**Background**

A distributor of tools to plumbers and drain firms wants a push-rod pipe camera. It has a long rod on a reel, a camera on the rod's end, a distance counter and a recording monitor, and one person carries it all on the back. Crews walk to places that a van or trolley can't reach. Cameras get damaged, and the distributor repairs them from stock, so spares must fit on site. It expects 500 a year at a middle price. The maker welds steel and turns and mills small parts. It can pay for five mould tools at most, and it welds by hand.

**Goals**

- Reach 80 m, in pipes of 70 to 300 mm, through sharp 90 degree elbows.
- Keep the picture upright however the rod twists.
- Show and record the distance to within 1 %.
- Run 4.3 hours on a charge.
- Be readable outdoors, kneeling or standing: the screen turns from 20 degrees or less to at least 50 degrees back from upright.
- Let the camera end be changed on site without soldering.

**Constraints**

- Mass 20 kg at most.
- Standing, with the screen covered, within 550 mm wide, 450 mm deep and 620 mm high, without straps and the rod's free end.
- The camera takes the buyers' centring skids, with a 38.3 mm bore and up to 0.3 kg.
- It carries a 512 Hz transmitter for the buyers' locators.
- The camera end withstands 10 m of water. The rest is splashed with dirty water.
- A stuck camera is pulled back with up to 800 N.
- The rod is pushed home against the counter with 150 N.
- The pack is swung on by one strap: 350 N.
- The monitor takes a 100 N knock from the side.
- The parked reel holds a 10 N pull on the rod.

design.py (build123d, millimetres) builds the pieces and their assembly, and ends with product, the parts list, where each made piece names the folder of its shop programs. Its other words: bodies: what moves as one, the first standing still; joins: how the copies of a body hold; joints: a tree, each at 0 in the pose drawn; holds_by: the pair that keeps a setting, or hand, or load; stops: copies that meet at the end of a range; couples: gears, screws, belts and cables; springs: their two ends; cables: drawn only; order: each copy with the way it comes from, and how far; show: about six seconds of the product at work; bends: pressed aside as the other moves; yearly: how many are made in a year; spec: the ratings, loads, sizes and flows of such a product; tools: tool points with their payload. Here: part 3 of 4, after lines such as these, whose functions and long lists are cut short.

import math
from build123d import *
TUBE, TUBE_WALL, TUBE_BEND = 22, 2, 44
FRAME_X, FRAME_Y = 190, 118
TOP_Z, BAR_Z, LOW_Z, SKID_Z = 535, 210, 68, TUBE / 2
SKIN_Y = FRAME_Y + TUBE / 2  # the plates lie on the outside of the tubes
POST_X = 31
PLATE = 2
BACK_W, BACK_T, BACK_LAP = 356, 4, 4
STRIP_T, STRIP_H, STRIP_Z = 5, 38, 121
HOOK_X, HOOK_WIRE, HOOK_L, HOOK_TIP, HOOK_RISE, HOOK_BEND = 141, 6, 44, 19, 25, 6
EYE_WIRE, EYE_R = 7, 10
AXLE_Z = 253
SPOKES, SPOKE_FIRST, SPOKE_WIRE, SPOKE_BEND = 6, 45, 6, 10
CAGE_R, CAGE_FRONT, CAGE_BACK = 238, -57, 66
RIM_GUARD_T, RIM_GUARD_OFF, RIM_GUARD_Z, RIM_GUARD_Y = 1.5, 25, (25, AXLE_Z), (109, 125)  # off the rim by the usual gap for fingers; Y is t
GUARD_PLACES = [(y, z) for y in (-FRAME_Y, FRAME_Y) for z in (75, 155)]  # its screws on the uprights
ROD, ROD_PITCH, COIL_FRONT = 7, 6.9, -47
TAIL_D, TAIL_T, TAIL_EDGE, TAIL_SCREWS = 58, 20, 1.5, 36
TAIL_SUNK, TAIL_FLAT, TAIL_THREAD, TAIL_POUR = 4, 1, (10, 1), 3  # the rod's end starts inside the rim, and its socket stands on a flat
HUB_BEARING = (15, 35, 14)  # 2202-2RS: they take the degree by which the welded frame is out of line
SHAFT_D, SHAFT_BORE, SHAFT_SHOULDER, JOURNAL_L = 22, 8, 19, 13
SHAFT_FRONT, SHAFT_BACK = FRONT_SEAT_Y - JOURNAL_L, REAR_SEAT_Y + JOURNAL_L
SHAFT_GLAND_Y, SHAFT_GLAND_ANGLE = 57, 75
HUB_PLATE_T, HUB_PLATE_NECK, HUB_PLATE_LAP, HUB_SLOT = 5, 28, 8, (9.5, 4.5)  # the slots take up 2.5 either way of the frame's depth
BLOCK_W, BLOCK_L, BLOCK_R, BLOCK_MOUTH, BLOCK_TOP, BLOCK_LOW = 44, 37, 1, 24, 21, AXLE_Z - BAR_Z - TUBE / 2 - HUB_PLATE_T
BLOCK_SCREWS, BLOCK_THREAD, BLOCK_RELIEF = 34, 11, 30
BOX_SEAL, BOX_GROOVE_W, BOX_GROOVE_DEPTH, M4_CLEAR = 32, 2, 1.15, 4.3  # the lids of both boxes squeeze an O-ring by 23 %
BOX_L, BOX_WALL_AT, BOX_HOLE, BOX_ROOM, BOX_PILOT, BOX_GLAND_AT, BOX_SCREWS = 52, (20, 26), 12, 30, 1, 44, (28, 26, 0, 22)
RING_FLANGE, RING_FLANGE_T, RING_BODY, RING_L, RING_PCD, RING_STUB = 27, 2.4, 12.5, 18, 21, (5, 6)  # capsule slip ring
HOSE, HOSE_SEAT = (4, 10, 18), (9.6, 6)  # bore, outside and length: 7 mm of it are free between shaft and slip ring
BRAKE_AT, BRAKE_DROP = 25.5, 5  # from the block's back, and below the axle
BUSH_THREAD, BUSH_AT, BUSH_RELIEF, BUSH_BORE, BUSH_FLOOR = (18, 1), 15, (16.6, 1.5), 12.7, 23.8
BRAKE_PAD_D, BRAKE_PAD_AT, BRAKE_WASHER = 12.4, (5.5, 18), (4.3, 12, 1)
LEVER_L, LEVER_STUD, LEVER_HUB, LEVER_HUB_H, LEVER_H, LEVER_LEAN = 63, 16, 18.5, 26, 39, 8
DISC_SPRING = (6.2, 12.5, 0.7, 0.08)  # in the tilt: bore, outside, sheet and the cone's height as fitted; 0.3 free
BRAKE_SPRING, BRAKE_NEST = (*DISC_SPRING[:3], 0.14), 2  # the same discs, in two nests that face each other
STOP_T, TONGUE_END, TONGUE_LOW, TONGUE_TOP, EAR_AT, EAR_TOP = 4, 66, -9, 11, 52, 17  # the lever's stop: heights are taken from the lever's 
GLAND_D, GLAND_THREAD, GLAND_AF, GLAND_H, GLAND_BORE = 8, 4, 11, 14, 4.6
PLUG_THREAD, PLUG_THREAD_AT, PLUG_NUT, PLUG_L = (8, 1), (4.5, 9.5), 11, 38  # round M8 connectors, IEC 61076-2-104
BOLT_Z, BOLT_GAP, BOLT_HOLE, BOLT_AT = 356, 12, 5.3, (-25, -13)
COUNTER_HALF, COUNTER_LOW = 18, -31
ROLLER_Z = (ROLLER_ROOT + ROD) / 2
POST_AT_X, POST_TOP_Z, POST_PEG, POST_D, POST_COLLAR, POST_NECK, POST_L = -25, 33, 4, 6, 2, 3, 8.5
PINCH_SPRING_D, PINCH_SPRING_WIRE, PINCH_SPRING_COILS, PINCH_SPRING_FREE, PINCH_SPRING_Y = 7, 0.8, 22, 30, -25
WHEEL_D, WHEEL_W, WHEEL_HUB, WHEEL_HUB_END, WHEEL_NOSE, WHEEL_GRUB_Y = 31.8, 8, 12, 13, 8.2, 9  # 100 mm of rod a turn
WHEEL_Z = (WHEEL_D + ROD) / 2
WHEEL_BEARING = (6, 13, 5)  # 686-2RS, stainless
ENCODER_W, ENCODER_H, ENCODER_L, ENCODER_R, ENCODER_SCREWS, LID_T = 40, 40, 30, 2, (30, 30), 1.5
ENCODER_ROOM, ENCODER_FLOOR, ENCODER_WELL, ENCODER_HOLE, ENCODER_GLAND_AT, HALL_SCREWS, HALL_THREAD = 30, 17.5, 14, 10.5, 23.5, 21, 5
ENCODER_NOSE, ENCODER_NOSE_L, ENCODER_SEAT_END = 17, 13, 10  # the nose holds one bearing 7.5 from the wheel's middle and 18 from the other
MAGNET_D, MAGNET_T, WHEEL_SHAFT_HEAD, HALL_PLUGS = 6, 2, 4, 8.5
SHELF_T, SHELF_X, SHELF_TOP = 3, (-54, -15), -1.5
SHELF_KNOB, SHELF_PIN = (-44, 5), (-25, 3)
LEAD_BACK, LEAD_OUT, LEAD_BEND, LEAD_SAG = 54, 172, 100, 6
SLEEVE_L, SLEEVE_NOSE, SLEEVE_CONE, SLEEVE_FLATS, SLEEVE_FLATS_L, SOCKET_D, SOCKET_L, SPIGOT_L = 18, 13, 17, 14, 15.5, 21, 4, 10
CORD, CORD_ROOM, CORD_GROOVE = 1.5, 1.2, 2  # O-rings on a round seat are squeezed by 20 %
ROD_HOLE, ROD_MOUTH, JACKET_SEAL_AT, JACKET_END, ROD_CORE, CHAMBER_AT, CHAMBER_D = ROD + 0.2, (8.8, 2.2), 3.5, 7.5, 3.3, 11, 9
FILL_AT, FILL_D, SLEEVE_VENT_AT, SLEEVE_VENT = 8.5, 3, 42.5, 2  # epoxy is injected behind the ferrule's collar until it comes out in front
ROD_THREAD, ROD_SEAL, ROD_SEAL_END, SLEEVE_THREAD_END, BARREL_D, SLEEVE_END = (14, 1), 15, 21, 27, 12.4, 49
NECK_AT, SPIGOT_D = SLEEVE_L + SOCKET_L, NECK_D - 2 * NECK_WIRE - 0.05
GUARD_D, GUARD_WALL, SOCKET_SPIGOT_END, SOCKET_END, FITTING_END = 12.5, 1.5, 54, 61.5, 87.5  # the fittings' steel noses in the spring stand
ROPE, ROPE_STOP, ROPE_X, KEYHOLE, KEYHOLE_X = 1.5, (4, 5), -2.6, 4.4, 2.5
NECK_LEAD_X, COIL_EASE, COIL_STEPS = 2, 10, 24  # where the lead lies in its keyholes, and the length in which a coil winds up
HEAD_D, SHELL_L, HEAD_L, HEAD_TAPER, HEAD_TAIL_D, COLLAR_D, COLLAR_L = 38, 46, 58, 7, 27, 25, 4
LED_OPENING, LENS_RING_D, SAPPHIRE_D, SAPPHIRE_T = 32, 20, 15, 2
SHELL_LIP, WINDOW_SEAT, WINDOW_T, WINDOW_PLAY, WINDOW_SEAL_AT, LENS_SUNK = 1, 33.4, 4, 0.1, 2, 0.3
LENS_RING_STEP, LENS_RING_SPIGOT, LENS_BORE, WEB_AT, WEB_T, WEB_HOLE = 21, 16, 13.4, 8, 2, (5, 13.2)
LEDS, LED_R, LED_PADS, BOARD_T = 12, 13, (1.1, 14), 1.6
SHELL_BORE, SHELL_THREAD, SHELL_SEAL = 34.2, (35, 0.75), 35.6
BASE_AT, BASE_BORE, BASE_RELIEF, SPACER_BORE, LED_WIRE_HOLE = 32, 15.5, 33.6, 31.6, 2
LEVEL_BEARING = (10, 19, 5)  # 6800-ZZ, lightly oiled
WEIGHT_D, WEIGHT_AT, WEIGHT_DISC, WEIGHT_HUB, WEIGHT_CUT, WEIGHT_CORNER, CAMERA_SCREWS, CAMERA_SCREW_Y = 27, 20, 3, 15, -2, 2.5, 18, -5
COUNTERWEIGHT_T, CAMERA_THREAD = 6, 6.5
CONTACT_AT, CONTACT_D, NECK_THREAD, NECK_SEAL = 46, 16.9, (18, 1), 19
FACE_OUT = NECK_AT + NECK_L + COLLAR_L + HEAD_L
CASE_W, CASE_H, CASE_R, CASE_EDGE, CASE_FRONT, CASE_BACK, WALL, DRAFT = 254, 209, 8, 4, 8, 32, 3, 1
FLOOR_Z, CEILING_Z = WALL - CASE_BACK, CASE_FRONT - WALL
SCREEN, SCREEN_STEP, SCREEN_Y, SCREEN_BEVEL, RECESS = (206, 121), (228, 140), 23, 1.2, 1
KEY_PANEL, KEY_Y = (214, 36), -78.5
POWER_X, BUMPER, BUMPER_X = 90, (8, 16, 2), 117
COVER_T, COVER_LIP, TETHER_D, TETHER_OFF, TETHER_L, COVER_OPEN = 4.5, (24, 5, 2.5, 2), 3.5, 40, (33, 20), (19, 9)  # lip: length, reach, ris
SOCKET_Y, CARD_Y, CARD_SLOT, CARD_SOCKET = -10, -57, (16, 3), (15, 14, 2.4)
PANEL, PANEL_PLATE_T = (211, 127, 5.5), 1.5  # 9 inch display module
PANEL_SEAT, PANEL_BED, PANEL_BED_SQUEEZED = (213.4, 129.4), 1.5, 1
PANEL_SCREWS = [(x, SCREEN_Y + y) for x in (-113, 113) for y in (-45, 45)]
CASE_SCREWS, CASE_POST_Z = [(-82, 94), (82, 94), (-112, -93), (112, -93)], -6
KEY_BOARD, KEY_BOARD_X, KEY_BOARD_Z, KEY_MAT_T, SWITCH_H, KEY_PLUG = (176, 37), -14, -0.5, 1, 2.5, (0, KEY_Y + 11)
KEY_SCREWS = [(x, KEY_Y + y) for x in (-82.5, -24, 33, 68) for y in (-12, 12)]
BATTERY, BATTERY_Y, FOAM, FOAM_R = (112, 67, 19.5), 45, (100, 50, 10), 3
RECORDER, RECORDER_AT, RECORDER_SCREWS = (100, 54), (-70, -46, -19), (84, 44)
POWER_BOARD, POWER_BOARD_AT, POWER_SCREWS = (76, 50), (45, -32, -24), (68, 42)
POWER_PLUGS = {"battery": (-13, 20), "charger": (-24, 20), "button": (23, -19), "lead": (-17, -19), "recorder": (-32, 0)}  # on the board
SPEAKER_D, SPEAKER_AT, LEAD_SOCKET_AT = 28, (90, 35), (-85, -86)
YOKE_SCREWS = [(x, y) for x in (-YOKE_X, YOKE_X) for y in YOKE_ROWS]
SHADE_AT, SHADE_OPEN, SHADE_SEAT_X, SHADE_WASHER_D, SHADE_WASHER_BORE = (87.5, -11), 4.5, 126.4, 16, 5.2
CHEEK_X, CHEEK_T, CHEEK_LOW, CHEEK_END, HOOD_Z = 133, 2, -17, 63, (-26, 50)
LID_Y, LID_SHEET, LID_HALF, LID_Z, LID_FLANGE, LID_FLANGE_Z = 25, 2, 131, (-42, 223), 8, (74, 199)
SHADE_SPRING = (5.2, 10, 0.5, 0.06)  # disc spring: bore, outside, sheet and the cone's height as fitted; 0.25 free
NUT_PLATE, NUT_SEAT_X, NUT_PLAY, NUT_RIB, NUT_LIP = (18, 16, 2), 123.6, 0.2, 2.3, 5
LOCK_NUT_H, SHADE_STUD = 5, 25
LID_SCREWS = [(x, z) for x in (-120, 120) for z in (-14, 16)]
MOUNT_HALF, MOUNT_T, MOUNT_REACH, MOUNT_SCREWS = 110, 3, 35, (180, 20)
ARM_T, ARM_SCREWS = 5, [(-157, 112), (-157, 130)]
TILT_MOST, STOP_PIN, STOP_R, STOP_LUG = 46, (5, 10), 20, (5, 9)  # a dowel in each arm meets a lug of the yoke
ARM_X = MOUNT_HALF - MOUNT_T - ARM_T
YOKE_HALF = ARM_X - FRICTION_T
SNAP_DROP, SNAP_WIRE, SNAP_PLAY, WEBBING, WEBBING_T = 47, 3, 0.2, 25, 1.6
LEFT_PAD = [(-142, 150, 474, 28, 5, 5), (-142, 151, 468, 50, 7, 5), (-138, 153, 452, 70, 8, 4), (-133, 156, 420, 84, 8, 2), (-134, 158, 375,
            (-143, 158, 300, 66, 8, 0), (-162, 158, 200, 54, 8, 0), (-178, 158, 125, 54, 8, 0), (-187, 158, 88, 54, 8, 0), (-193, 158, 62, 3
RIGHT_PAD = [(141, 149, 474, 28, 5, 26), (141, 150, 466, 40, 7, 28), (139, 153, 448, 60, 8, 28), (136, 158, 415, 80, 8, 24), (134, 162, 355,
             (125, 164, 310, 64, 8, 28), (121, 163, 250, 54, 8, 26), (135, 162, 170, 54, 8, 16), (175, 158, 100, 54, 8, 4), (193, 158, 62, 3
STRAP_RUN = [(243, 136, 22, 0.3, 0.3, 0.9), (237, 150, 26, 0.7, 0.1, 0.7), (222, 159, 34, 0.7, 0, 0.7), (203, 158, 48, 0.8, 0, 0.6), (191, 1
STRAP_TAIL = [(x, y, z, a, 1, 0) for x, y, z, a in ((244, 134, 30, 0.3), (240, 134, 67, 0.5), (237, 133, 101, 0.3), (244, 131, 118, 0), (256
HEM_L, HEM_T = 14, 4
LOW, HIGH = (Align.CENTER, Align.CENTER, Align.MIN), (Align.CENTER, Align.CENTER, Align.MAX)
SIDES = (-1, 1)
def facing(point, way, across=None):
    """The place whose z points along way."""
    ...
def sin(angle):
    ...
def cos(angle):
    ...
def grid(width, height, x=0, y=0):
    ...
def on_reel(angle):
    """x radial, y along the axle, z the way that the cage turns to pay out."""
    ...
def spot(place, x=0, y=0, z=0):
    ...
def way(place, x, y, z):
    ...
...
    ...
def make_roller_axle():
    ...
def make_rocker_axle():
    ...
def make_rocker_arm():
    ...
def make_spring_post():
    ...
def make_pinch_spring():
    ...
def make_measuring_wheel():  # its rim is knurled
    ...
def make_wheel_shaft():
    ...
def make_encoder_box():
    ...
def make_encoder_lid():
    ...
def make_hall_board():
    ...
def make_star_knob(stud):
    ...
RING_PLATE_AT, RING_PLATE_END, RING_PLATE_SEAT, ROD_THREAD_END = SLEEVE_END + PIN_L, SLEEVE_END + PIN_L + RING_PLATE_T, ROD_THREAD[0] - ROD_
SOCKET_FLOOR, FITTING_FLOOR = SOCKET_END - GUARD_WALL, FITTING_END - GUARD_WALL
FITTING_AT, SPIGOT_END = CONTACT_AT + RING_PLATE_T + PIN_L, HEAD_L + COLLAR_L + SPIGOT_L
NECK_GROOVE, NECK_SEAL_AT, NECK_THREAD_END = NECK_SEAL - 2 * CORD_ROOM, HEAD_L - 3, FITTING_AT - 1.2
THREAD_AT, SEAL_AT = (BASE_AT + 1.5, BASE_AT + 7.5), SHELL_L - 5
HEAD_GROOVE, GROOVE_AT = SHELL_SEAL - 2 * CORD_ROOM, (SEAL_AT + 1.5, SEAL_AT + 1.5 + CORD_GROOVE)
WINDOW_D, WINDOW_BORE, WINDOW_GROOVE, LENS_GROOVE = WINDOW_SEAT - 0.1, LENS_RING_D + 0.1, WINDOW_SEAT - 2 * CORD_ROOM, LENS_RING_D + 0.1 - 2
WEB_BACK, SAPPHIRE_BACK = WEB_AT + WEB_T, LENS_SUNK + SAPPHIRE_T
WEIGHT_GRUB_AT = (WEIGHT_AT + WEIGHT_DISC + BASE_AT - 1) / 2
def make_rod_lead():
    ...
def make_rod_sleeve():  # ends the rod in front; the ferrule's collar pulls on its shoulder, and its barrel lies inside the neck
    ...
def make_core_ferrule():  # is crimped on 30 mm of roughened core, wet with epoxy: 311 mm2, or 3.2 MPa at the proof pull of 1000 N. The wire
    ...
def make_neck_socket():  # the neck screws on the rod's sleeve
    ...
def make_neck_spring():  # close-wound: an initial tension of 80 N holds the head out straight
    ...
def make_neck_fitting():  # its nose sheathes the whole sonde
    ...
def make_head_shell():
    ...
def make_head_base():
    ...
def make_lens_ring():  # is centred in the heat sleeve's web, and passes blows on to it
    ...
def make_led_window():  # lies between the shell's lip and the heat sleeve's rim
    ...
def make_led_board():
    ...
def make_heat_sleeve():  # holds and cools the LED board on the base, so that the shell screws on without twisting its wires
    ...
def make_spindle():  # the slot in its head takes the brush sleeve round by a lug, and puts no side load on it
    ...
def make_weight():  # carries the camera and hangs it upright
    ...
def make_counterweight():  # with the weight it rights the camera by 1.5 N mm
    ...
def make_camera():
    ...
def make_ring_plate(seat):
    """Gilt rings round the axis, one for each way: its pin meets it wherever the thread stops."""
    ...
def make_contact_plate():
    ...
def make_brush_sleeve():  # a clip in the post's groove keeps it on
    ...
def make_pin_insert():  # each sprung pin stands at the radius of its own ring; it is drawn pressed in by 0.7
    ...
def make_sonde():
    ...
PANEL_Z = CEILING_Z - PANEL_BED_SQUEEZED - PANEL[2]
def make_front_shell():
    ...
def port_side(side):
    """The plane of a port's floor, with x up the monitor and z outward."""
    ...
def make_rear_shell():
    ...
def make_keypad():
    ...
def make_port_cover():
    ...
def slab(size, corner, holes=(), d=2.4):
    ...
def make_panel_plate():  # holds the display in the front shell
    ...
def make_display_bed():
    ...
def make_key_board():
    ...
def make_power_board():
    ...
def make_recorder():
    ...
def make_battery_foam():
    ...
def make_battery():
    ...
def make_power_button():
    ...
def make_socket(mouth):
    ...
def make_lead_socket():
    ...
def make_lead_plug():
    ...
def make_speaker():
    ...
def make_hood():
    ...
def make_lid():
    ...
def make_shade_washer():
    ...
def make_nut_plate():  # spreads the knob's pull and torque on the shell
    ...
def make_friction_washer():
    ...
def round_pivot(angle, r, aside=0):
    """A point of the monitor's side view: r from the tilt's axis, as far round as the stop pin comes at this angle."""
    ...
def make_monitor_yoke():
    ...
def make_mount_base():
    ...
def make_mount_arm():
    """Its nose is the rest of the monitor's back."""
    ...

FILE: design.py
# ======== Straps

def make_snap_hook():
    eye = EYE_WIRE / 2 + SNAP_PLAY
    with BuildPart() as hook:
        with BuildSketch(Plane.XZ) as body:
            Polygon((-10, eye + 3), (-3, -27), (3, -27), (10, eye + 3), align=None)
            fillet(body.vertices().group_by(Axis.Y)[-1], 7.6)
        extrude(amount=1.6, both=True)
        with BuildSketch(Plane.XZ) as mouth:
            Polygon((-6.4, eye), (-2.5, -16), (2.5, -16), (6.4, eye), align=None)
            fillet(mouth.vertices().group_by(Axis.Y)[-1], 4.8)
            fillet(mouth.vertices().group_by(Axis.Y)[0], 2.5)
            with Locations((6.5, -4)):  # the spring gate's tip
                Rectangle(8, 0.3, rotation=35)
        extrude(amount=2, both=True, mode=Mode.SUBTRACT)
        add(turned([(0, -24), (3.4, -24, 0.8), (3.4, -31.5), (1.5, -31.5), (1.5, -36.5), (2.6, -36.5), (2.6, -38.5, 0.6), (0, -38.5)]))
    return hook.part


def make_snap_ring():
    with BuildPart() as swivel:
        with BuildSketch(Plane.XZ, mode=Mode.PRIVATE) as oval:
            with Locations((0, 6.5 - SNAP_DROP)):
                RectangleRounded(WEBBING + 10, 13, 4.5)
        path = Plane.XZ.location * oval.sketch_local.face().outer_wire()
        with BuildSketch(Plane(path @ 0, z_dir=path % 0)):
            Circle(SNAP_WIRE / 2)
        sweep(path=path)
        add(ring(0, 7, 4.8, -36.4))
        add(ring(0, 3.1, 4.8, -36.4), mode=Mode.SUBTRACT)
    return swivel.part


def eased(rows):
    """Rows with their corners cut off, so that they flow."""
    cut = [tuple(p + (q - p) * share for p, q in zip(a, b)) for a, b in zip(rows, rows[1:]) for share in (0.25, 0.75)]
    return [rows[0], *cut[1:-1], rows[-1]]


def webbing(rows):
    """A run of webbing through rows of a point and the way across."""
    points = [Vector(row[:3]) for row in rows]
    with BuildPart() as run:
        for k, row in enumerate(rows):
            along = (points[min(k + 1, len(rows) - 1)] - points[max(k - 1, 0)]).normalized()
            across = Vector(row[3:]) - along * Vector(row[3:]).dot(along)
            with BuildSketch(Plane(points[k], x_dir=across, z_dir=along)):
                Rectangle(WEBBING, WEBBING_T)
        loft(ruled=True)
    return run.part


def make_strap(side):
    rows = LEFT_PAD if side < 0 else RIGHT_PAD
    top, foot = (place * Pos(0, 0, -SNAP_DROP) for place in (top_ring(side), foot_ring(side)))
    tail, run = ([(side * x, y, z, side * a, b, c) for x, y, z, a, b, c in part] for part in (STRAP_TAIL, STRAP_RUN))
    end = Vector(tail[-1][:3])
    along = (end - Vector(tail[-2][:3])).normalized()
    with BuildPart() as strap:
        for x, y, z, width, thickness, twist in eased(rows):
            with BuildSketch(Plane((x, y, z), x_dir=(cos(twist), sin(twist), 0), z_dir=UP)):
                SlotOverall(width, thickness)
        loft(ruled=True)
        add(webbing([(*spot(top), *way(top, 1, 0, 0)), (*rows[1][:3], *way(top, 1, 0, 0))]))
        add(webbing(eased([(*spot(foot), *way(foot, side, 0, 0)), *tail])))
        add(webbing(eased(run)))
        with Locations(facing(end - along * (HEM_L / 2 - 1), along, Vector(REAR) - along * along.Y)):  # the free end is folded over and sewn
            Box(WEBBING + 0.6, HEM_T, HEM_L)
        with Locations(top * Rot(0, 90, 0), foot * Rot(0, 90, 0)):  # sewn loops round the swivels
            Cylinder(SNAP_WIRE / 2 + WEBBING_T, WEBBING + 0.6)
            Cylinder(SNAP_WIRE / 2 + 0.05, WEBBING + 4, mode=Mode.SUBTRACT)
    return strap.part


# ======== Standard parts

CAP_HEADS = {2: (3.8, 2, 1.5), 3: (5.5, 3, 2.5), 4: (7, 4, 3), 5: (8.5, 5, 4)}  # across, high, key
BUTTON_HEADS = {3: (5.7, 1.65, 2), 4: (7.6, 2.2, 2.5), 5: (9.5, 2.75, 3), 6: (10.5, 3.3, 4)}
PAN_HEADS = {2: (4, 1.6), 2.2: (4.2, 1.8), 2.9: (5.5, 2.4)}
CLINCH_NUTS = {3: (4.2, 6.3, 1.5), 5: (6.4, 8.7, 2)}  # shank, body, height


def with_key(profile, key, top, deep):
    with BuildPart() as screw:
        add(turned(profile))
        with BuildSketch(Plane.XY.offset(top)):
            RegularPolygon(key / 2, 6, major_radius=False)
        extrude(amount=-deep, mode=Mode.SUBTRACT)
    return screw.part


def make_cap_screw(d, length):
    head, high, key = CAP_HEADS[d]
    return with_key([(0, -length), (d / 2, -length, 0.12 * d), (d / 2, 0), (head / 2, 0), (head / 2, high, 0.09 * d), (0, high)], key, high, 0.55 * high)


def make_button_screw(d, length):
    head, high, key = BUTTON_HEADS[d]
    return with_key([(0, -length), (d / 2, -length, 0.12 * d), (d / 2, 0), (head / 2, 0), (head / 2, 0.15 * high), (0.45 * head, 0.4 * high), (0.36 * head, 0.75 * high), (0.6 * key, high), (0, high)], key, high, 0.6 * high)


def make_set_screw(d, length):
    return with_key([(0, -length), (d / 2, -length, 0.12 * d), (d / 2, 0), (0, 0)], d / 2, 0, 0.39 * length)


def make_pan_screw(d, length, pointed=True):
    head, high = PAN_HEADS[d]
    tip = [(0.1 * d, -length), (d / 2, 0.8 * d - length)] if pointed else [(d / 2, -length, 0.12 * d)]
    with BuildPart() as screw:
        add(turned([(0, -length), *tip, (d / 2, 0), (head / 2, 0), (head / 2, 0.5 * high), (0.32 * head, high), (0, high)]))
        with Locations((0, 0, high)), PolarLocations(0, 2, angular_range=180):
            Box(0.55 * head, 0.12 * head, 0.6 * high, align=HIGH, mode=Mode.SUBTRACT)
    return screw.part


def make_nut(d, flats, high, insert=0):
    with BuildPart() as nut:
        with BuildSketch():
            RegularPolygon(flats / 2, 6, major_radius=False)
        extrude(amount=high)
        if insert:
            add(turned([(0, high), (0.47 * flats, high), (0.4 * flats, high + insert), (0, high + insert)]))
        Hole(d / 2)
    return nut.part


def make_clinch_nut(d, locking=False):
    shank, body, high = CLINCH_NUTS[d]
    high = LOCK_NUT_H if locking else high
    return turned([(d / 2, -0.9), (shank / 2, -0.9), (shank / 2, 0), (body / 2, 0), (body / 2, high), (d / 2, high)])


def make_dowel(d, length):
    return turned([(0, 0), (d / 2, 0, 0.1 * d), (d / 2, length, 0.1 * d), (0, length)])


def make_disc_spring(size):
    bore, outside, sheet, cone = size
    return turned([(outside / 2, 0), (outside / 2, sheet), (bore / 2, sheet + cone), (bore / 2, cone)])


def make_inner_ring(size):
    bore, outside, width = size
    return ring(bore, bore + 0.32 * (outside - bore), width)


def make_outer_ring(size):
    bore, outside, width = size
    race, shield = (bore + 0.32 * (outside - bore)) / 2 + 0.05, (outside - 0.32 * (outside - bore)) / 2
    return turned([(race, 0.3), (shield, 0.3), (shield, 0), (outside / 2, 0), (outside / 2, width), (shield, width), (shield, width - 0.3), (race, width - 0.3)])


def ball_track(play=0):
    """The balls of a self-aligning bearing run in a spherical track between its seals."""
    bore, outside, width = HUB_BEARING
    with BuildPart() as track:
        with Locations((0, 0, width / 2)):
            Sphere(0.4 * outside + play)
        add(ring(bore + 2, outside, 0.7 * width + 2 * play, 0.15 * width - play), mode=Mode.INTERSECT)
    return track.part


def make_hub_inner_ring():
    with BuildPart() as inner:
        add(make_inner_ring(HUB_BEARING))
        add(ball_track())
    return inner.part


def make_hub_outer_ring():
    with BuildPart() as outer:
        add(make_outer_ring(HUB_BEARING))
        add(ball_track(0.05), mode=Mode.SUBTRACT)
    return outer.part


def make_o_ring(bore):
    with BuildPart() as seal:
        Torus((bore + CORD) / 2, CORD / 2)
    return seal.part


if __name__ == "__main__":
    cross_tube, hook, top_eye_wire, foot_eye_wire, spoke = make_cross_tube(), make_hook(), make_top_eye(), make_foot_eye(), make_spoke()
    roller, roller_axle, rocker_axle, rocker_arm, spring_post = make_roller(), make_roller_axle(), make_rocker_axle(), make_rocker_arm(), make_spring_post()
    gland, cover, mount_arm, snap_hook, snap_ring = make_gland(), make_port_cover(), make_mount_arm(), make_snap_hook(), make_snap_ring()
    m4x8, m4x12, m5x8, board_screw, box_seal = make_button_screw(4, 8), make_button_screw(4, 12), make_button_screw(5, 8), make_pan_screw(2.2, 6.5), make_o_ring(BOX_SEAL)
    m5_nut, m3_grub, shade_knob = make_nut(5, 8, 4.7), make_set_screw(3, 3), make_star_knob(SHADE_STUD)
    pin_insert, ferrule, cable_plug, disc_spring, brake_spring = make_pin_insert(), make_core_ferrule(), make_cable_plug(), make_disc_spring(DISC_SPRING), make_disc_spring(BRAKE_SPRING)
    hub_seats = [BOX, BLOCK]
    wheel_seats = [ENCODER * Pos(0, 0, z) for z in (-ENCODER_NOSE_L, ENCODER_SEAT_END - WHEEL_BEARING[2])]
    level_seats = [HEAD * Pos(0, 0, -BASE_AT - k * LEVEL_BEARING[2]) for k in (1, 2)]
    tilt_axis = lambda side, x: PIVOT * facing((side * x, 0, 0), (side, 0, 0), REAR)
    shade_axis = lambda side, x: MONITOR * facing((side * x, *SHADE_AT), (side, 0, 0), UP)
    port = lambda side, z=0: MONITOR * port_side(side).location * Pos(SOCKET_Y, 0, z)
    lead_socket = MONITOR * Pos(*LEAD_SOCKET_AT, FLOOR_Z) * FLIP
    tilt_seat, shade_seat = ARM_X + ARM_T + 1.6, CHEEK_X + CHEEK_T + 1  # the washers under the disc springs
    wheel_axis = across_counter(0, WHEEL_Z, side=-1)
    assembly = Compound(children=[
        Location() * make_right_side(),  # Right side-1
        Location() * make_left_side(),  # Left side-1
        Pos(POST_X, 0, 0) * make_handle(),  # Handle-1
        *[BOLTS * facing((0, 0, s * BOLT_GAP / 2), REAR) * make_crush_sleeve() for s in SIDES],  # Crush sleeve
        *[Pos(0, FRAME_Y, z) * cross_tube for z in (BAR_Z, LOW_Z)],  # Cross tube
        facing((0, SKIN_Y + BACK_T, 0), FRONT, RIGHT) * make_back_plate(),  # Back plate-1
        Pos(0, 0, BAR_Z + TUBE / 2) * make_hub_plate(),  # Hub plate-1
        facing((0, -SKIN_Y, STRIP_Z), FRONT, RIGHT) * make_front_strip(),  # Front strip-1
        *[Pos(s * HOOK_X, FRAME_Y, TOP_Z) * facing((0, 0, 0), LEFT, (0, -cos(HOOK_RISE), sin(HOOK_RISE))) * Pos(TUBE / 2, 0, 0) * hook for s in SIDES],  # Hook
        *[top_eye(s) * top_eye_wire for s in SIDES],  # Top eye
        *[foot_eye(s) * foot_eye_wire for s in SIDES],  # Foot eye
        *[facing((s * (FRAME_X + TUBE / 2), y, z), (s, 0, 0)) * make_guard_bush() for s in SIDES for y, z in GUARD_PLACES],  # Guard bush
        *[Rot(0, 0, 90 - s * 90) * make_rim_guard() for s in SIDES],  # Rim guard
        *[facing((s * (FRAME_X + TUBE / 2 + RIM_GUARD_T), y, z), (s, 0, 0)) * m5x8 for s in SIDES for y, z in GUARD_PLACES],  # Guard screw
        facing((0, SKIN_Y + BACK_T, (BAR_Z + LOW_Z) / 2), REAR, RIGHT) * make_cushion(),  # Cushion-1

        SHAFT * make_hub_shaft(),  # Hub shaft-1
        *[on_reel(SPOKE_FIRST + k * 360 / SPOKES) * spoke for k in range(SPOKES)],  # Spoke
        facing((0, CAGE_FRONT, AXLE_Z), FRONT, RIGHT) * make_cage_ring(),  # Cage ring-1
        TAIL * make_coil(),  # Rod coil-1
        TAIL * make_rod_tail(),  # Rod tail-1
        TAIL * TAIL_BLOCK * Pos(0, 0, TAIL_T / 2) * make_tail_plate(),  # Tail plate-1
        TAIL * TAIL_BLOCK * make_tail_block(),  # Tail block-1
        *[TAIL * TAIL_BLOCK * Pos(x, y, -TAIL_T / 2) * FLIP * make_button_screw(4, 25) for x, y in TAIL_SCREW_PLACES],  # Tail screw
        TAIL_END * make_rod_boot(),  # Rod boot-1
        TAIL_SOCKET * make_panel_socket(TAIL_THREAD[0]),  # Tail socket-1
        SHAFT * facing((SHAFT_D / 2, 0, SHAFT_GLAND_Y), RIGHT) * gland,  # Gland-1
        BLOCK * make_bearing_block(),  # Bearing block-1
        BOX * make_slip_ring_box(),  # Slip ring box-1
        BOX * Pos(0, 0, BOX_L - BOX_GROOVE_DEPTH / 2) * box_seal,  # Box seal-1
        SHAFT * Pos(0, 0, SHAFT_BACK) * make_bore_plug(),  # Bore plug-1
        BOX * Pos(0, 0, BOX_L) * make_box_lid(),  # Box lid-1
        *[BOX * Pos(x, y, BOX_L + PLATE) * m4x8 for x, y in grid(BLOCK_SCREWS, BLOCK_SCREWS)],  # Box lid screw
        *[seat * make_hub_inner_ring() for seat in hub_seats],  # Hub inner ring
        *[seat * make_hub_outer_ring() for seat in hub_seats],  # Hub outer ring
        *[BLOCK * facing((x, y, -BACK_T), DOWN) * m4x12 for x, y in grid(BLOCK_SCREWS, BLOCK_SCREWS)],  # Hub screw
        *[BOX * facing((x, -BLOCK_LOW - HUB_PLATE_T, z), FRONT) * m4x12 for x, z in grid(*BOX_SCREWS)],  # Box screw
        BOX * Pos(0, 0, BOX_WALL_AT[1]) * make_slip_ring(),  # Slip ring-1
        BOX * Pos(0, 0, BOX_WALL_AT[1]) * make_slip_ring_rotor(),  # Slip ring rotor-1
        BOX * ring(*HOSE, JOURNAL_L - HOSE_SEAT[1]),  # Drive hose-1
        *[BOX * Rot(0, 0, 120 * k - 90) * Pos(RING_PCD / 2, 0, BOX_WALL_AT[1] + RING_FLANGE_T) * make_cap_screw(3, 8) for k in range(3)],  # Slip ring screw
        BOX * facing((0, BLOCK_TOP, BOX_GLAND_AT), REAR) * gland,  # Gland-2
        BRAKE * make_brake_pad(),  # Brake pad-1
        *[BRAKE * Pos(0, 0, z) * ring(*BRAKE_WASHER) for z in (BRAKE_PAD_AT[1], BRAKE_STUD_AT - BRAKE_WASHER[2])],  # Brake washer

        *[BRAKE * Pos(0, 0, BRAKE_SPRINGS_AT) * turn * Pos(0, 0, k * BRAKE_SPRING[2]) * brake_spring for turn in (FLIP, Location()) for k in range(BRAKE_NEST)],  # Brake spring
        BRAKE * make_brake_bush(),  # Brake bush-1
        BRAKE * Pos(0, 0, BRAKE_STUD_AT + LEVER_STUD) * Rot(0, 0, LEVER_LEAN) * make_brake_lever(),  # Brake lever-1
        BLOCK * Pos(0, 0, BLOCK_L) * make_brake_stop(),  # Brake stop-1
        *[BLOCK * Pos(x, y, BLOCK_L + STOP_T) * m4x12 for x, y in grid(BLOCK_SCREWS, BLOCK_SCREWS)],  # Stop screw

        COUNTER * make_counter_bracket(),  # Counter bracket-1
        *[BOLTS * facing((0, -TUBE / 2, s * BOLT_GAP / 2), FRONT) * make_cap_screw(5, 30) for s in SIDES],  # Post bolt
        *[BOLTS * facing((0, TUBE / 2 + SHELF_T, s * BOLT_GAP / 2), REAR, RIGHT) * m5_nut for s in SIDES],  # Post nut
        COUNTER * Pos(*SHELF_PIN, COUNTER_LOW - SHELF_T) * make_dowel(4, 6),  # Shelf pin-1
        COUNTER * make_counter_frame(),  # Counter frame-1
        COUNTER * Pos(*SHELF_KNOB, COUNTER_LOW + PLATE) * make_clinch_nut(5),  # Counter nut-1
        *[across_counter(x, z, PLATE - COUNTER_HALF) * make_clinch_nut(3) for x, z in grid(*ENCODER_SCREWS, y=WHEEL_Z)],  # Encoder nut
        COUNTER * Pos(*SHELF_KNOB, COUNTER_LOW - SHELF_T) * FLIP * make_star_knob(8),  # Counter knob-1
        *[across_counter(x, z) * roller for x, z in FIXED_AXLES[:3] + ROCKER_AXLES],  # Roller
        *[across_counter(x, z) * roller_axle for x, z in FIXED_AXLES],  # Roller axle
        *[across_counter(x, z) * rocker_axle for x, z in ROCKER_AXLES],  # Rocker axle
        *[across_counter(0, -ROLLER_Z, s * ROCKER_HALF, s) * rocker_arm for s in SIDES],  # Rocker arm
        *[across_counter(x, z, s * COUNTER_HALF, s) * m4x8 for x, z in FIXED_AXLES for s in SIDES],  # Axle screw
        *[across_counter(x, z, s * (ROCKER_HALF + PLATE), s) * m4x8 for x, z in ROCKER_AXLES for s in SIDES],  # Rocker screw
        across_counter(POST_AT_X, POST_TOP_Z, -COUNTER_HALF, -1) * spring_post,  # Spring post-1
        across_counter(POST_AT_X, -ROLLER_Z, -ROCKER_HALF - PLATE, -1) * spring_post,  # Spring post-2
        COUNTER * Pos(POST_AT_X, PINCH_SPRING_Y, POST_NECK - ROLLER_Z) * make_pinch_spring(),  # Pinch spring-1
        wheel_axis * make_measuring_wheel(),  # Measuring wheel-1
        wheel_axis * make_wheel_shaft(),  # Wheel shaft-1
        wheel_axis * facing((0, WHEEL_BEARING[0] / 2 + 3, -WHEEL_GRUB_Y), REAR) * m3_grub,  # Set screw-1
        wheel_axis * Pos(0, 0, WHEEL_SHAFT_END + WHEEL_SHAFT_HEAD - MAGNET_T) * ring(0, MAGNET_D, MAGNET_T),  # Magnet-1
        *[seat * make_inner_ring(WHEEL_BEARING) for seat in wheel_seats],  # Wheel inner ring
        *[seat * make_outer_ring(WHEEL_BEARING) for seat in wheel_seats],  # Wheel outer ring
        ENCODER * make_encoder_box(),  # Encoder box-1
        ENCODER * Pos(0, 0, ENCODER_FLOOR) * make_hall_board(),  # Hall board-1
        *[ENCODER * Pos(0, s * HALL_SCREWS / 2, ENCODER_FLOOR + BOARD_T) * make_pan_screw(2, 5, False) for s in SIDES],  # Hall screw
        ENCODER * Pos(0, 0, ENCODER_L - BOX_GROOVE_DEPTH / 2) * box_seal,  # Box seal-2
        ENCODER * Pos(0, 0, ENCODER_L) * make_encoder_lid(),  # Encoder lid-1
        *[ENCODER * Pos(x, y, ENCODER_L + LID_T) * make_button_screw(3, 35) for x, y in grid(*ENCODER_SCREWS)],  # Encoder screw
        ENCODER * facing((0, -ENCODER_H / 2, ENCODER_GLAND_AT), FRONT) * gland,  # Gland-3
        COUNTER_SOCKET * make_panel_socket(GLAND_D),  # Counter socket-1
        *[socket * cable_plug for socket in (COUNTER_SOCKET, TAIL_SOCKET)],  # Cable plug

        COUNTER * make_rod_lead(),  # Rod lead-1
        *[end * Pos(0, 0, CHAMBER_AT) * ferrule for end in (NOSE, TAIL_END)],  # Core ferrule
        NOSE * make_rod_sleeve(),  # Rod sleeve-1
        NOSE * facing((-SLEEVE_FLATS / 2, 0, FILL_AT), LEFT) * m3_grub,  # Fill screw-1
        NOSE * Pos(0, 0, JACKET_SEAL_AT + CORD_GROOVE / 2) * make_o_ring(ROD),  # Jacket seal-1
        NOSE * Pos(0, 0, (SLEEVE_L + ROD_SEAL_END) / 2) * make_o_ring(12.5),  # Sleeve seal-1
        *[place * pin_insert for place in (HEAD * Pos(0, 0, -FITTING_AT), NOSE * Pos(0, 0, SLEEVE_END))],  # Pin insert
        NOSE * Pos(0, 0, RING_PLATE_AT) * make_ring_plate(RING_PLATE_SEAT),  # Ring plate-1
        NOSE * make_neck_socket(),  # Neck socket-1
        NOSE * Pos(0, 0, NECK_AT) * make_neck_spring(),  # Neck spring-1
        HEAD * make_neck_fitting(),  # Neck fitting-1
        *[place * ring(ROPE, *ROPE_STOP) for place in (NOSE * Pos(ROPE_X, 0, SOCKET_FLOOR) * FLIP, HEAD * Pos(ROPE_X, 0, -FITTING_FLOOR))],  # Rope stop
        HEAD * make_sonde(),  # Sonde-1
        HEAD * Pos(0, 0, 1.2 - HEAD_L) * make_o_ring(16.5),  # Neck seal-1
        HEAD * make_head_base(),  # Head base-1
        HEAD * Pos(0, 0, -sum(GROOVE_AT) / 2) * make_o_ring(33),  # Head seal-1
        HEAD * make_contact_plate(),  # Contact plate-1
        HEAD * make_brush_sleeve(),  # Brush sleeve-1
        *[seat * make_inner_ring(LEVEL_BEARING) for seat in level_seats],  # Level inner ring
        *[seat * make_outer_ring(LEVEL_BEARING) for seat in level_seats],  # Level outer ring
        HEAD * make_spindle(),  # Spindle-1
        HEAD * make_weight(),  # Weight-1
        HEAD * facing((0, LEVEL_BEARING[0] / 2 + 3, -WEIGHT_GRUB_AT), REAR) * m3_grub,  # Set screw-2
        HEAD * make_camera(),  # Camera-1
        HEAD * Pos(0, 0, BOARD_T - WEIGHT_AT) * make_counterweight(),  # Counterweight-1
        *[HEAD * Pos(s * CAMERA_SCREWS / 2, CAMERA_SCREW_Y, BOARD_T + COUNTERWEIGHT_T - WEIGHT_AT) * make_pan_screw(2, 12, False) for s in SIDES],  # Camera screw
        HEAD * make_head_shell(),  # Head shell-1
        HEAD * make_heat_sleeve(),  # Heat sleeve-1
        HEAD * Pos(0, 0, -WEB_AT) * make_led_board(),  # LED board-1
        HEAD * make_led_window(),  # LED window-1
        HEAD * make_lens_ring(),  # Lens ring-1
        HEAD * Pos(0, 0, -WINDOW_SEAL_AT - CORD_GROOVE / 2) * make_o_ring(WINDOW_GROOVE),  # Window seal-1
        HEAD * Pos(0, 0, -WINDOW_SEAL_AT - CORD_GROOVE / 2) * make_o_ring(17.5),  # Lens seal-1
        HEAD * ring(0, SAPPHIRE_D, SAPPHIRE_T, -SAPPHIRE_BACK),  # Sapphire-1

        Location() * make_mount_base(),  # Mount base-1
        *[facing((x, -SKIN_Y - STRIP_T - MOUNT_T, z), FRONT) * m5x8 for x, z in grid(*MOUNT_SCREWS, y=STRIP_Z)],  # Mount screw
        *[facing((x, 0, 0), RIGHT, REAR) * mount_arm for x in (-ARM_X - ARM_T, ARM_X)],  # Mount arm
        *[facing((s * MOUNT_HALF, y, z), (s, 0, 0)) * m5x8 for s in SIDES for y, z in ARM_SCREWS],  # Arm screw
        *[MONITOR * facing((s * (ARM_X + ARM_T), *round_pivot(0, STOP_R)), (-s, 0, 0)) * make_dowel(*STOP_PIN) for s in SIDES],  # Stop pin
        *[tilt_axis(s, YOKE_HALF) * make_friction_washer() for s in SIDES],  # Friction washer
        *[tilt_axis(s, ARM_X + ARM_T) * ring(6.4, 12, 1.6) for s in SIDES],  # Pivot washer
        *[tilt_axis(s, tilt_seat + k * DISC_SPRING[2]) * disc_spring for k in range(2) for s in SIDES],  # Tilt spring
        *[tilt_axis(s, tilt_seat + 2 * DISC_SPRING[2] + DISC_SPRING[3]) * make_button_screw(6, 20) for s in SIDES],  # Pivot screw
        *[tilt_axis(s, YOKE_HALF - PLATE) * FLIP * make_nut(6, 10, 5.2, 1.8) for s in SIDES],  # Pivot nut
        MONITOR * make_monitor_yoke(),  # Monitor yoke-1
        *[MONITOR * Pos(x, y, -CASE_BACK - PLATE) * FLIP * m4x8 for x, y in YOKE_SCREWS],  # Yoke screw
        *[MONITOR * Pos(x, y, -CASE_BACK) * FLIP * ring(4, 5, 6, -6) for x, y in YOKE_SCREWS],  # Yoke insert

        MONITOR * make_rear_shell(),  # Rear shell-1
        MONITOR * make_front_shell(),  # Front shell-1
        *[MONITOR * Pos(x, y, CASE_POST_Z - 2.5) * FLIP * make_pan_screw(2.9, 9.5) for x, y in CASE_SCREWS],  # Case screw
        MONITOR * Pos(0, SCREEN_Y, CEILING_Z - PANEL_BED) * make_display_bed(),  # Display bed-1
        MONITOR * Pos(0, SCREEN_Y, PANEL_Z) * slab(PANEL, 0.5),  # Display-1
        MONITOR * Pos(0, 0, PANEL_Z - PANEL_PLATE_T) * make_panel_plate(),  # Panel plate-1
        *[MONITOR * Pos(x, y, PANEL_Z - PANEL_PLATE_T) * FLIP * board_screw for x, y in PANEL_SCREWS],  # Panel screw
        MONITOR * make_keypad(),  # Keypad-1
        MONITOR * Pos(KEY_BOARD_X, KEY_Y, KEY_BOARD_Z - BOARD_T) * make_key_board(),  # Key board-1
        *[MONITOR * Pos(x, y, KEY_BOARD_Z - BOARD_T) * FLIP * board_screw for x, y in KEY_SCREWS],  # Key screw
        MONITOR * Pos(POWER_X, KEY_Y, CASE_FRONT - RECESS) * make_power_button(),  # Power button-1
        MONITOR * Pos(POWER_X, KEY_Y, CEILING_Z) * FLIP * make_nut(16, 18, 3),  # Button nut-1
        *[MONITOR * Pos(s * BUMPER_X, KEY_Y, CASE_FRONT - 0.5) * slab(BUMPER, 1) for s in SIDES],  # Bumper
        MONITOR * Pos(0, BATTERY_Y, FLOOR_Z) * make_battery(),  # Battery-1
        MONITOR * Pos(0, BATTERY_Y, FLOOR_Z + BATTERY[2] - 1) * make_battery_foam(),  # Battery foam-1
        MONITOR * Pos(RECORDER_AT) * make_recorder(),  # Recorder-1
        *[MONITOR * Pos(RECORDER_AT) * Pos(x, y, BOARD_T) * board_screw for x, y in grid(*RECORDER_SCREWS)],  # Recorder screw
        MONITOR * Pos(POWER_BOARD_AT) * make_power_board(),  # Power board-1
        *[MONITOR * Pos(POWER_BOARD_AT) * Pos(x, y, BOARD_T) * board_screw for x, y in grid(*POWER_SCREWS)],  # Power screw
        MONITOR * Pos(*SPEAKER_AT, FLOOR_Z) * make_speaker(),  # Loudspeaker-1
        port(-1) * make_socket(5.6),  # Charge socket-1
        port(1) * make_socket(3.6),  # Video socket-1
        *[port(s, -3.1) * FLIP * make_nut(8, 10, 2) for s in SIDES],  # Socket nut
        lead_socket * make_lead_socket(),  # Lead socket-1
        lead_socket * Pos(0, 0, WALL) * make_nut(12, 14, 2),  # Lead socket nut-1
        lead_socket * make_lead_plug(),  # Lead plug-1
        port_cover(-1, *COVER_OPEN) * cover,  # Port cover-1
        port_cover(1) * cover,  # Port cover-2

        SHADE * make_hood(),  # Hood-1
        SHADE * make_lid(),  # Lid-1
        *[SHADE * facing((x, LID_Y, z), FRONT) * make_clinch_nut(3) for x, z in LID_SCREWS],  # Lid nut
        *[SHADE * facing((x, LID_Y + LID_SHEET + CHEEK_T, z), REAR) * make_button_screw(3, 6) for x, z in LID_SCREWS],  # Lid screw
        *[shade_axis(s, SHADE_SEAT_X) * make_shade_washer() for s in SIDES],  # Shade washer
        *[shade_axis(s, CHEEK_X + CHEEK_T) * ring(5.3, 10, 1) for s in SIDES],  # Knob washer
        *[shade_axis(s, shade_seat) * make_disc_spring(SHADE_SPRING) for s in SIDES],  # Shade spring
        *[shade_axis(s, shade_seat + sum(SHADE_SPRING[2:])) * shade_knob for s in SIDES],  # Shade knob
        *[shade_axis(s, NUT_SEAT_X) * FLIP * make_nut_plate() for s in SIDES],  # Nut plate
        *[shade_axis(s, NUT_SEAT_X - NUT_PLATE[2]) * FLIP * make_clinch_nut(5, locking=True) for s in SIDES],  # Shade nut

        *[place(s) * snap_hook for place in (top_snap, foot_snap) for s in SIDES],  # Snap hook
        *[place(s) * snap_ring for place in (top_ring, foot_ring) for s in SIDES],  # Snap swivel
        Location() * make_strap(-1),  # Left strap-1
        Location() * make_strap(1),  # Right strap-1
    ])


# ======== Product

def copies(name, count, first=1):
    return [f"{name}-{k}" for k in range(first, first + count)]


def one(*names):
    return [f"{name}-1" for name in names]


def made(name, material, finish, **more):
    return {name: {"folder": name.lower().replace(" ", "_"), "material": material, "finish": finish, **more}}


def unit(bought, material, finish, grams, **more):
    return {"bought": bought, "material": material, "finish": finish, "grams": grams, **more}


def thread(male, d, pitch, start, end):
    return {"male": male, "d": d, "pitch": pitch, "from": start if isinstance(start, list) else [0, 0, start], "to": end if isinstance(end, list) else [0, 0, end]}


def put(names, place=Location(), toward=None, travel=40, **more):
    step = {"put": one(names) if isinstance(names, str) and names[0] != "@" else [names] if isinstance(names, str) else names, **more}
    return {**step, "from": way(place, *toward), "travel": travel} if toward else step


def hinge(name, on, place, moves=None, **more):
    return {"name": name, "type": "hinge", "on": on, "moves": moves or name, "at": spot(place), "axis": way(place, 0, 0, 1), **more}


def via(body, place, point, heading):
    return [body, spot(place, *point), way(place, *heading)]


def cable(d, finish, *through):
    return {"d": d, "finish": finish, "through": list(through)}


def in_monitor(d, finish, *run):
    return cable(d, finish, *[via("monitor", MONITOR, point, heading) for point, heading in run])


def in_neck(d, finish, x, radius, turns, first, last):
    """Straight through both keyholes at x; between them it swings gradually out into a loose coil, and back."""
    length = FACE_OUT - FITTING_END - SOCKET_END

    def point(z):
        near = min(z, length - z)
        wound = near - COIL_EASE / 2 if near > COIL_EASE else near ** 2 / (2 * COIL_EASE)
        angle = math.copysign(360 * turns * wound / (length - COIL_EASE), length / 2 - z)
        r = x + (radius - x) * sin(180 * z / length) ** 2
        return Vector(r * cos(angle), r * sin(angle), SOCKET_END + z)

    heights = [k * length / COIL_STEPS for k in range(1, COIL_STEPS)]
    coil = [via("rod" if 2 * z <= length else "head", NOSE, point(z), (point(z + 0.1) - point(z - 0.1)).normalized()) for z in heights]
    return cable(d, finish, *[via("rod", NOSE, place, UP) for place in (*first, (x, 0, SOCKET_END))], *coil, *[via("head", HEAD, place, UP) for place in ((x, 0, -FITTING_END), *last)])


def plug(name, x=0, y=0):
    return POWER_BOARD_AT[0] + POWER_PLUGS[name][0] + x, POWER_BOARD_AT[1] + POWER_PLUGS[name][1] + y, POWER_BOARD_AT[2] + BOARD_T + 4


def recorder_plug(y):
    return RECORDER_AT[0] + RECORDER[0] / 2 - 2, RECORDER_AT[1] + y, RECORDER_AT[2] + BOARD_T + 3.5


PAIR = ((-1, "red rubber"), (1, "black rubber"))
STEEL, ALLOY, SHEET_ALLOY, LINING = "stainless steel 304", "aluminium 6061-T6", "aluminium 5052-H32", "phenolic laminate"
POLISHED, BRUSHED, BLACK, CASE_GREY, YELLOW = "polished stainless steel", "stainless steel", "black paint", "#35373b plastic", "#f5e021 plastic"
PUSH_ROD = "push cable 7 mm x 82 m, glass-fibre core, five wires of 0.35 mm2, HDPE jacket"
SLIP_RING, HEAD_SLIP_RING = "capsule slip ring 12.5 mm, 6 ways, 2 A, with sleeved leads of 500 mm", "miniature slip ring, 3 ways, 1 A, with a drive lug, on a contact plate with five gilt rings"
SELF_ALIGNING = "self-aligning ball bearing 2202-2RS, 15 x 35 x 14, stainless"
DISC = "disc spring DIN 2093 A, 12.5 x 6.2 x 0.7, 660 N, stainless"
STRAPS = "pair of padded shoulder straps, 25 mm webbing, with four swivel spring clips"
WORLD = Location()
ROLLERS = [f"roller {k}" for k in range(1, 6)]
ROLLER_PLACES = FIXED_AXLES[:3] + ROCKER_AXLES
ROD_LENGTH, ROD_HOME, BRAKE_RANGE, SHADE_RANGE = 80000, 36.5 - LEAD_OUT, [-28, 123], [-14.8, 96]
ROD_WIRES = ("yellow rubber", "grey rubber", "white rubber", "red rubber", "black rubber")

product = {
    "name": "Push-rod pipe inspection camera, 80 m",
    "yearly": 500,
    "pieces": {
        **made("Right side", STEEL, POLISHED), **made("Left side", STEEL, POLISHED), **made("Handle", STEEL, POLISHED), **made("Cross tube", STEEL, POLISHED),
        **made("Back plate", STEEL, POLISHED), **made("Hub plate", STEEL, POLISHED), **made("Front strip", STEEL, POLISHED), **made("Hook", STEEL, POLISHED),
        **made("Top eye", STEEL, POLISHED), **made("Foot eye", STEEL, POLISHED), **made("Crush sleeve", STEEL, POLISHED), **made("Guard bush", STEEL, POLISHED), **made("Rim guard", SHEET_ALLOY, BLACK), **made("Cushion", "foam", "black foam"),
        **made("Hub shaft", STEEL, BRUSHED), **made("Spoke", STEEL, POLISHED), **made("Cage ring", STEEL, POLISHED),
        **made("Tail block", ALLOY, BLACK, threads=[thread(False, *TAIL_THREAD, spot(TAIL_BORE, z=TAIL_FACE), spot(TAIL_BORE, z=TAIL_THREAD_AT))]), **made("Tail plate", STEEL, POLISHED),
        **made("Bearing block", ALLOY, BLACK, threads=[thread(False, *BUSH_THREAD, *[[-x, -BRAKE_DROP, BRAKE_AT] for x in (BUSH_SEAT, BUSH_AT - 0.5)])]),
        **made("Slip ring box", ALLOY, BLACK), **made("Box lid", SHEET_ALLOY, BLACK), **made("Brake pad", LINING, "brown plastic"),
        **made("Brake bush", "stainless steel 303", "blackened steel", threads=[thread(True, *BUSH_THREAD, BUSH_AT, BUSH_THREAD_END)]), **made("Brake stop", "mild steel S235", BLACK),
        **made("Counter bracket", STEEL, POLISHED), **made("Counter frame", STEEL, POLISHED), **made("Roller", "brass C360", "brass"),
        **made("Roller axle", "stainless steel 303", BRUSHED), **made("Rocker axle", "stainless steel 303", BRUSHED), **made("Rocker arm", STEEL, POLISHED),
        **made("Spring post", STEEL, BRUSHED), **made("Pinch spring", STEEL, BRUSHED), **made("Measuring wheel", "stainless steel 303", BRUSHED),
        **made("Wheel shaft", "stainless steel 303", BRUSHED), **made("Encoder box", ALLOY, "aluminium"), **made("Encoder lid", SHEET_ALLOY, "aluminium"),
        **made("Hall board", "FR4", "green"),
        **made("Rod sleeve", STEEL, BRUSHED, threads=[thread(True, *ROD_THREAD, ROD_SEAL_END, SLEEVE_THREAD_END)]), **made("Core ferrule", STEEL, BRUSHED),
        **made("Neck socket", STEEL, BRUSHED, threads=[thread(False, *ROD_THREAD, ROD_SEAL_END, ROD_THREAD_END)]), **made("Neck spring", "stainless spring steel 301", BRUSHED),
        **made("Neck fitting", STEEL, BRUSHED, threads=[thread(True, *NECK_THREAD, -FITTING_AT, -NECK_SEAL_AT)]),
        **made("Head base", STEEL, BRUSHED, threads=[thread(False, *NECK_THREAD, -NECK_SEAL_AT, -NECK_THREAD_END), thread(True, *SHELL_THREAD, -THREAD_AT[0], -THREAD_AT[1])]),
        **made("Head shell", STEEL, BRUSHED, threads=[thread(False, *SHELL_THREAD, -SEAL_AT, 0.5 - THREAD_AT[0])]),
        **made("Spindle", "stainless steel 303", BRUSHED), **made("Weight", "brass C360", "brass"), **made("Counterweight", "brass C260", "brass"), **made("Heat sleeve", ALLOY, "aluminium"),
        **made("LED board", "FR4", "green"), **made("LED window", "PC", "clear"), **made("Lens ring", STEEL, BRUSHED),
        **made("Mount base", "mild steel S235", BLACK), **made("Mount arm", "mild steel S235", BLACK), **made("Monitor yoke", "mild steel S235", BLACK),
        **made("Friction washer", LINING, "black plastic"), **made("Shade washer", LINING, "black plastic"), **made("Nut plate", SHEET_ALLOY, "aluminium"),
        **made("Rear shell", "ABS", CASE_GREY), **made("Front shell", "ABS", CASE_GREY), **made("Panel plate", SHEET_ALLOY, "aluminium"),
        **made("Keypad", "silicone", "#8d9096 rubber"), **made("Port cover", "silicone", "#3554a8 rubber"), **made("Battery foam", "foam", "black foam"), **made("Display bed", "foam", "black foam"),
        **made("Key board", "FR4", "green"), **made("Power board", "FR4", "green"), **made("Hood", SHEET_ALLOY, BLACK), **made("Lid", SHEET_ALLOY, BLACK),

        "Rod coil": unit(PUSH_ROD, "glass-fibre reinforced plastic", YELLOW, 4860),
        "Rod tail": unit(PUSH_ROD, "glass-fibre reinforced plastic", YELLOW, 12),
        "Rod lead": unit(PUSH_ROD, "glass-fibre reinforced plastic", YELLOW, 15),
        "Slip ring": unit(SLIP_RING, "ABS", "black plastic", 8), "Slip ring rotor": unit(SLIP_RING, "ABS", "black plastic", 4),
        "Contact plate": unit(HEAD_SLIP_RING, "PBT-GF30", "black plastic", 1), "Brush sleeve": unit(HEAD_SLIP_RING, "PBT-GF30", "brass", 0.5),
        "Hub inner ring": unit(SELF_ALIGNING, "stainless steel 420", BRUSHED, 28), "Hub outer ring": unit(SELF_ALIGNING, "stainless steel 420", BRUSHED, 32),
        "Drive hose": unit("silicone hose 4 x 10, cut to 18", "silicone", "white rubber", 1.4),
        "Gland": unit("brass cable gland M8 x 1, cable 2 to 4.5 mm, IP68", "brass", "nickel", 6, threads=[thread(True, GLAND_D, 1, 0, -GLAND_THREAD)]),
        "Rod boot": unit("rubber bend guard 14 x 22 for 7 mm cable", "rubber EPDM", "black rubber", 2.2),
        **{name: unit(f"screw-locked round panel socket M8 x 1, 8 pins, 1.5 A, IP67, for an M{d} x 1 hole", "brass", "nickel", grams,
                      threads=[thread(True, *PLUG_THREAD, *PLUG_THREAD_AT), thread(True, d, 1, 0, -GLAND_THREAD)]) for name, d, grams in (("Counter socket", GLAND_D, 4), ("Tail socket", TAIL_THREAD[0], 5))},
        "Cable plug": unit("screw-locked round cable plug M8 x 1, 8 contacts, 1.5 A, IP67", "zinc", "nickel", 10, threads=[thread(False, *PLUG_THREAD, *PLUG_THREAD_AT)]),
        "Brake lever": unit("adjustable clamping lever M8 x 16, lever 63 mm, zinc", "zinc", BLACK, 78, threads=[thread(True, 8, 1.25, 0, -LEVER_STUD)]),
        "Counter knob": unit("star knob 28, M5 x 8 stud", "PA6-GF30", "black plastic", 9, threads=[thread(True, 5, 0.8, 0, -8)]),
        "Shade knob": unit("star knob 28, M5 x 25 stud", "PA6-GF30", "black plastic", 11, threads=[thread(True, 5, 0.8, 0, -SHADE_STUD)]),
        "Shade nut": unit("self-clinching lock nut M5 with nylon insert, stainless", STEEL, BRUSHED, 1.4, threads=[thread(False, 5, 0.8, -0.9, LOCK_NUT_H)]),
        "Camera": unit("camera module, 1/3 inch sensor, 105 degree lens, 7 to 15 V, 1 W", "ABS", "#44464c plastic", 7),
        "Sapphire": unit("sapphire window 15 x 2", "glass", "clear", 1.4),
        "Sonde": unit("512 Hz sonde, ferrite coil and driver, potted, 7 to 15 V, 0.5 W", "epoxy", "black plastic", 5),
        "Pin insert": unit("spring-pin contact insert 10 mm, 5 ways on five radii, 1 A", "PBT-GF30", "black plastic", 0.8),
        "Ring plate": unit("contact plate 13 mm, five gilt concentric rings, 1 A", "PBT-GF30", "brass", 0.5),
        "Rope stop": unit("stainless stop sleeve 4 x 5, swaged on 1.5 mm wire rope", STEEL, BRUSHED, 0.4),
        "Display": unit("9 inch TFT display module with cover glass, 5 V 2.5 W", "glass", "#b9bbbe plastic", 290),
        "Recorder": unit("video recorder board with counter overlay, card slot, battery gauge, and outputs for lamp and sonde; inputs and key supply 3.3 V; 5 V 2 W", "FR4", "green", 38),
        "Battery": unit("lithium-ion pack 3S2P 18650, 11.1 V 5200 mAh, with protection board and thermistor cut-off", "PVC", "blue plastic", 295),
        "Loudspeaker": unit("mylar loudspeaker, 28 mm, 8 ohm 0.5 W", "zinc steel", "zinc steel", 5.5),
        "Power button": unit("latching stainless power switch for a 16 mm hole, 3 A", STEEL, BRUSHED, 16, threads=[thread(True, 16, 1, 0, -15)]),
        "Button nut": unit("panel nut M16 x 1", "brass", "nickel", 2.4, threads=[thread(False, 16, 1, 0, 3)]),
        "Charge socket": {"bought": "JACK 5.5x2.1", "finish": "black plastic"},
        "Video socket": unit("3.5 mm audio and video panel socket, M8", "PA6-GF30", "black plastic", 2, threads=[thread(True, 8, 1, 0, -8)]),
        "Socket nut": unit("panel nut M8 x 1", "brass", "nickel", 0.6, threads=[thread(False, 8, 1, 0, 2)]),
        "Lead socket": unit("screw-locked round panel socket, M12 x 1, 8 pins, 2 A", "zinc", "nickel", 6.3, threads=[thread(True, 12, 1, 0, 9.5)]),
        "Lead socket nut": unit("panel nut M12 x 1", "brass", "nickel", 1, threads=[thread(False, 12, 1, 0, 2)]),
        "Lead plug": unit("screw-locked round cable plug, M12 x 1, 8 contacts, 2 A", "zinc", "nickel", 13, threads=[thread(False, 12, 1, 5.2, 9.5)]),
        "Bumper": unit("self-adhesive rubber bumper 8 x 16 x 2", "rubber", "black rubber", 0.3),
        "Tilt spring": unit(DISC, "stainless spring steel 301", BRUSHED, 0.5), "Brake spring": unit(DISC, "stainless spring steel 301", BRUSHED, 0.5, flexible=True),
        "Brake washer": unit("large washer ISO7093 M4, 12 x 1, stainless", STEEL, BRUSHED, 0.8),
        "Shade spring": unit("disc spring DIN 2093 A, 10 x 5.2 x 0.5, 325 N, stainless", "stainless spring steel 301", BRUSHED, 0.2),
        "Bore plug": unit("rubber plug 9 x 8", "rubber EPDM", "black rubber", 0.6),
        "Snap hook": unit(STRAPS, "zinc", "chrome", 9, flexible=True),  # the hook is rigid and only its sprung gate gives
        "Snap swivel": unit(STRAPS, "zinc", "chrome", 5),
        "Magnet": {"bought": "MAGNET 6x2"},  # magnetised across its diameter
        "Left strap": unit(STRAPS, "fabric", "black fabric", 110), "Right strap": unit(STRAPS, "fabric", "black fabric", 110),

        **{name: {"bought": size} for name, size in {
            "Level inner ring": "BEARING 6800", "Level outer ring": "BEARING 6800", "Neck seal": "ORING 16.5x1.5", "Head seal": "ORING 33x1.5", "Box seal": "ORING 32x1.5",
            "Jacket seal": "ORING 7x1.5", "Sleeve seal": "ORING 12.5x1.5", "Window seal": "ORING 31x1.5", "Lens seal": "ORING 17.5x1.5", "Lid nut": "CLINCH M3", "Yoke insert": "INSERT M4x6"}.items()},
        **{name: {"bought": size, "material": "stainless steel 420", "finish": BRUSHED} for name, size in {
            "Wheel inner ring": "BEARING 686", "Wheel outer ring": "BEARING 686", "Counter nut": "CLINCH M5", "Encoder nut": "CLINCH M3"}.items()},
        # machine screws without a lock nut, and the set screws, go in with medium thread lock
        **{name: {"bought": size, "material": STEEL, "finish": "blackened steel"} for name, size in {"Arm screw": "ISO7380 M5x8", "Guard screw": "ISO7380 M5x8", "Stop screw": "ISO7380 M4x12"}.items()},
        **{name: {"bought": size, "material": STEEL, "finish": BRUSHED} for name, size in {
            "Tail screw": "ISO7380 M4x25", "Hub screw": "ISO7380 M4x12", "Box screw": "ISO7380 M4x12", "Box lid screw": "ISO7380 M4x8", "Slip ring screw": "ISO4762 M3x8", "Post bolt": "ISO4762 M5x30",
            "Post nut": "ISO4032 M5", "Shelf pin": "ISO2338 4x6", "Axle screw": "ISO7380 M4x8", "Rocker screw": "ISO7380 M4x8", "Set screw": "ISO4026 M3x3", "Fill screw": "ISO4026 M3x3",
            "Hall screw": "ISO7045 M2x5", "Encoder screw": "ISO7380 M3x35", "Camera screw": "ISO7045 M2x12", "Mount screw": "ISO7380 M5x8", "Stop pin": "ISO2338 5x10",
            "Pivot washer": "ISO7089 M6", "Pivot screw": "ISO7380 M6x20", "Pivot nut": "ISO7040 M6", "Yoke screw": "ISO7380 M4x8", "Case screw": "TAPPING 2.9x9.5",
            "Panel screw": "TAPPING 2.2x6.5", "Key screw": "TAPPING 2.2x6.5", "Recorder screw": "TAPPING 2.2x6.5", "Power screw": "TAPPING 2.2x6.5",
            "Lid screw": "ISO7380 M3x6", "Knob washer": "ISO7089 M5"}.items()},
    },
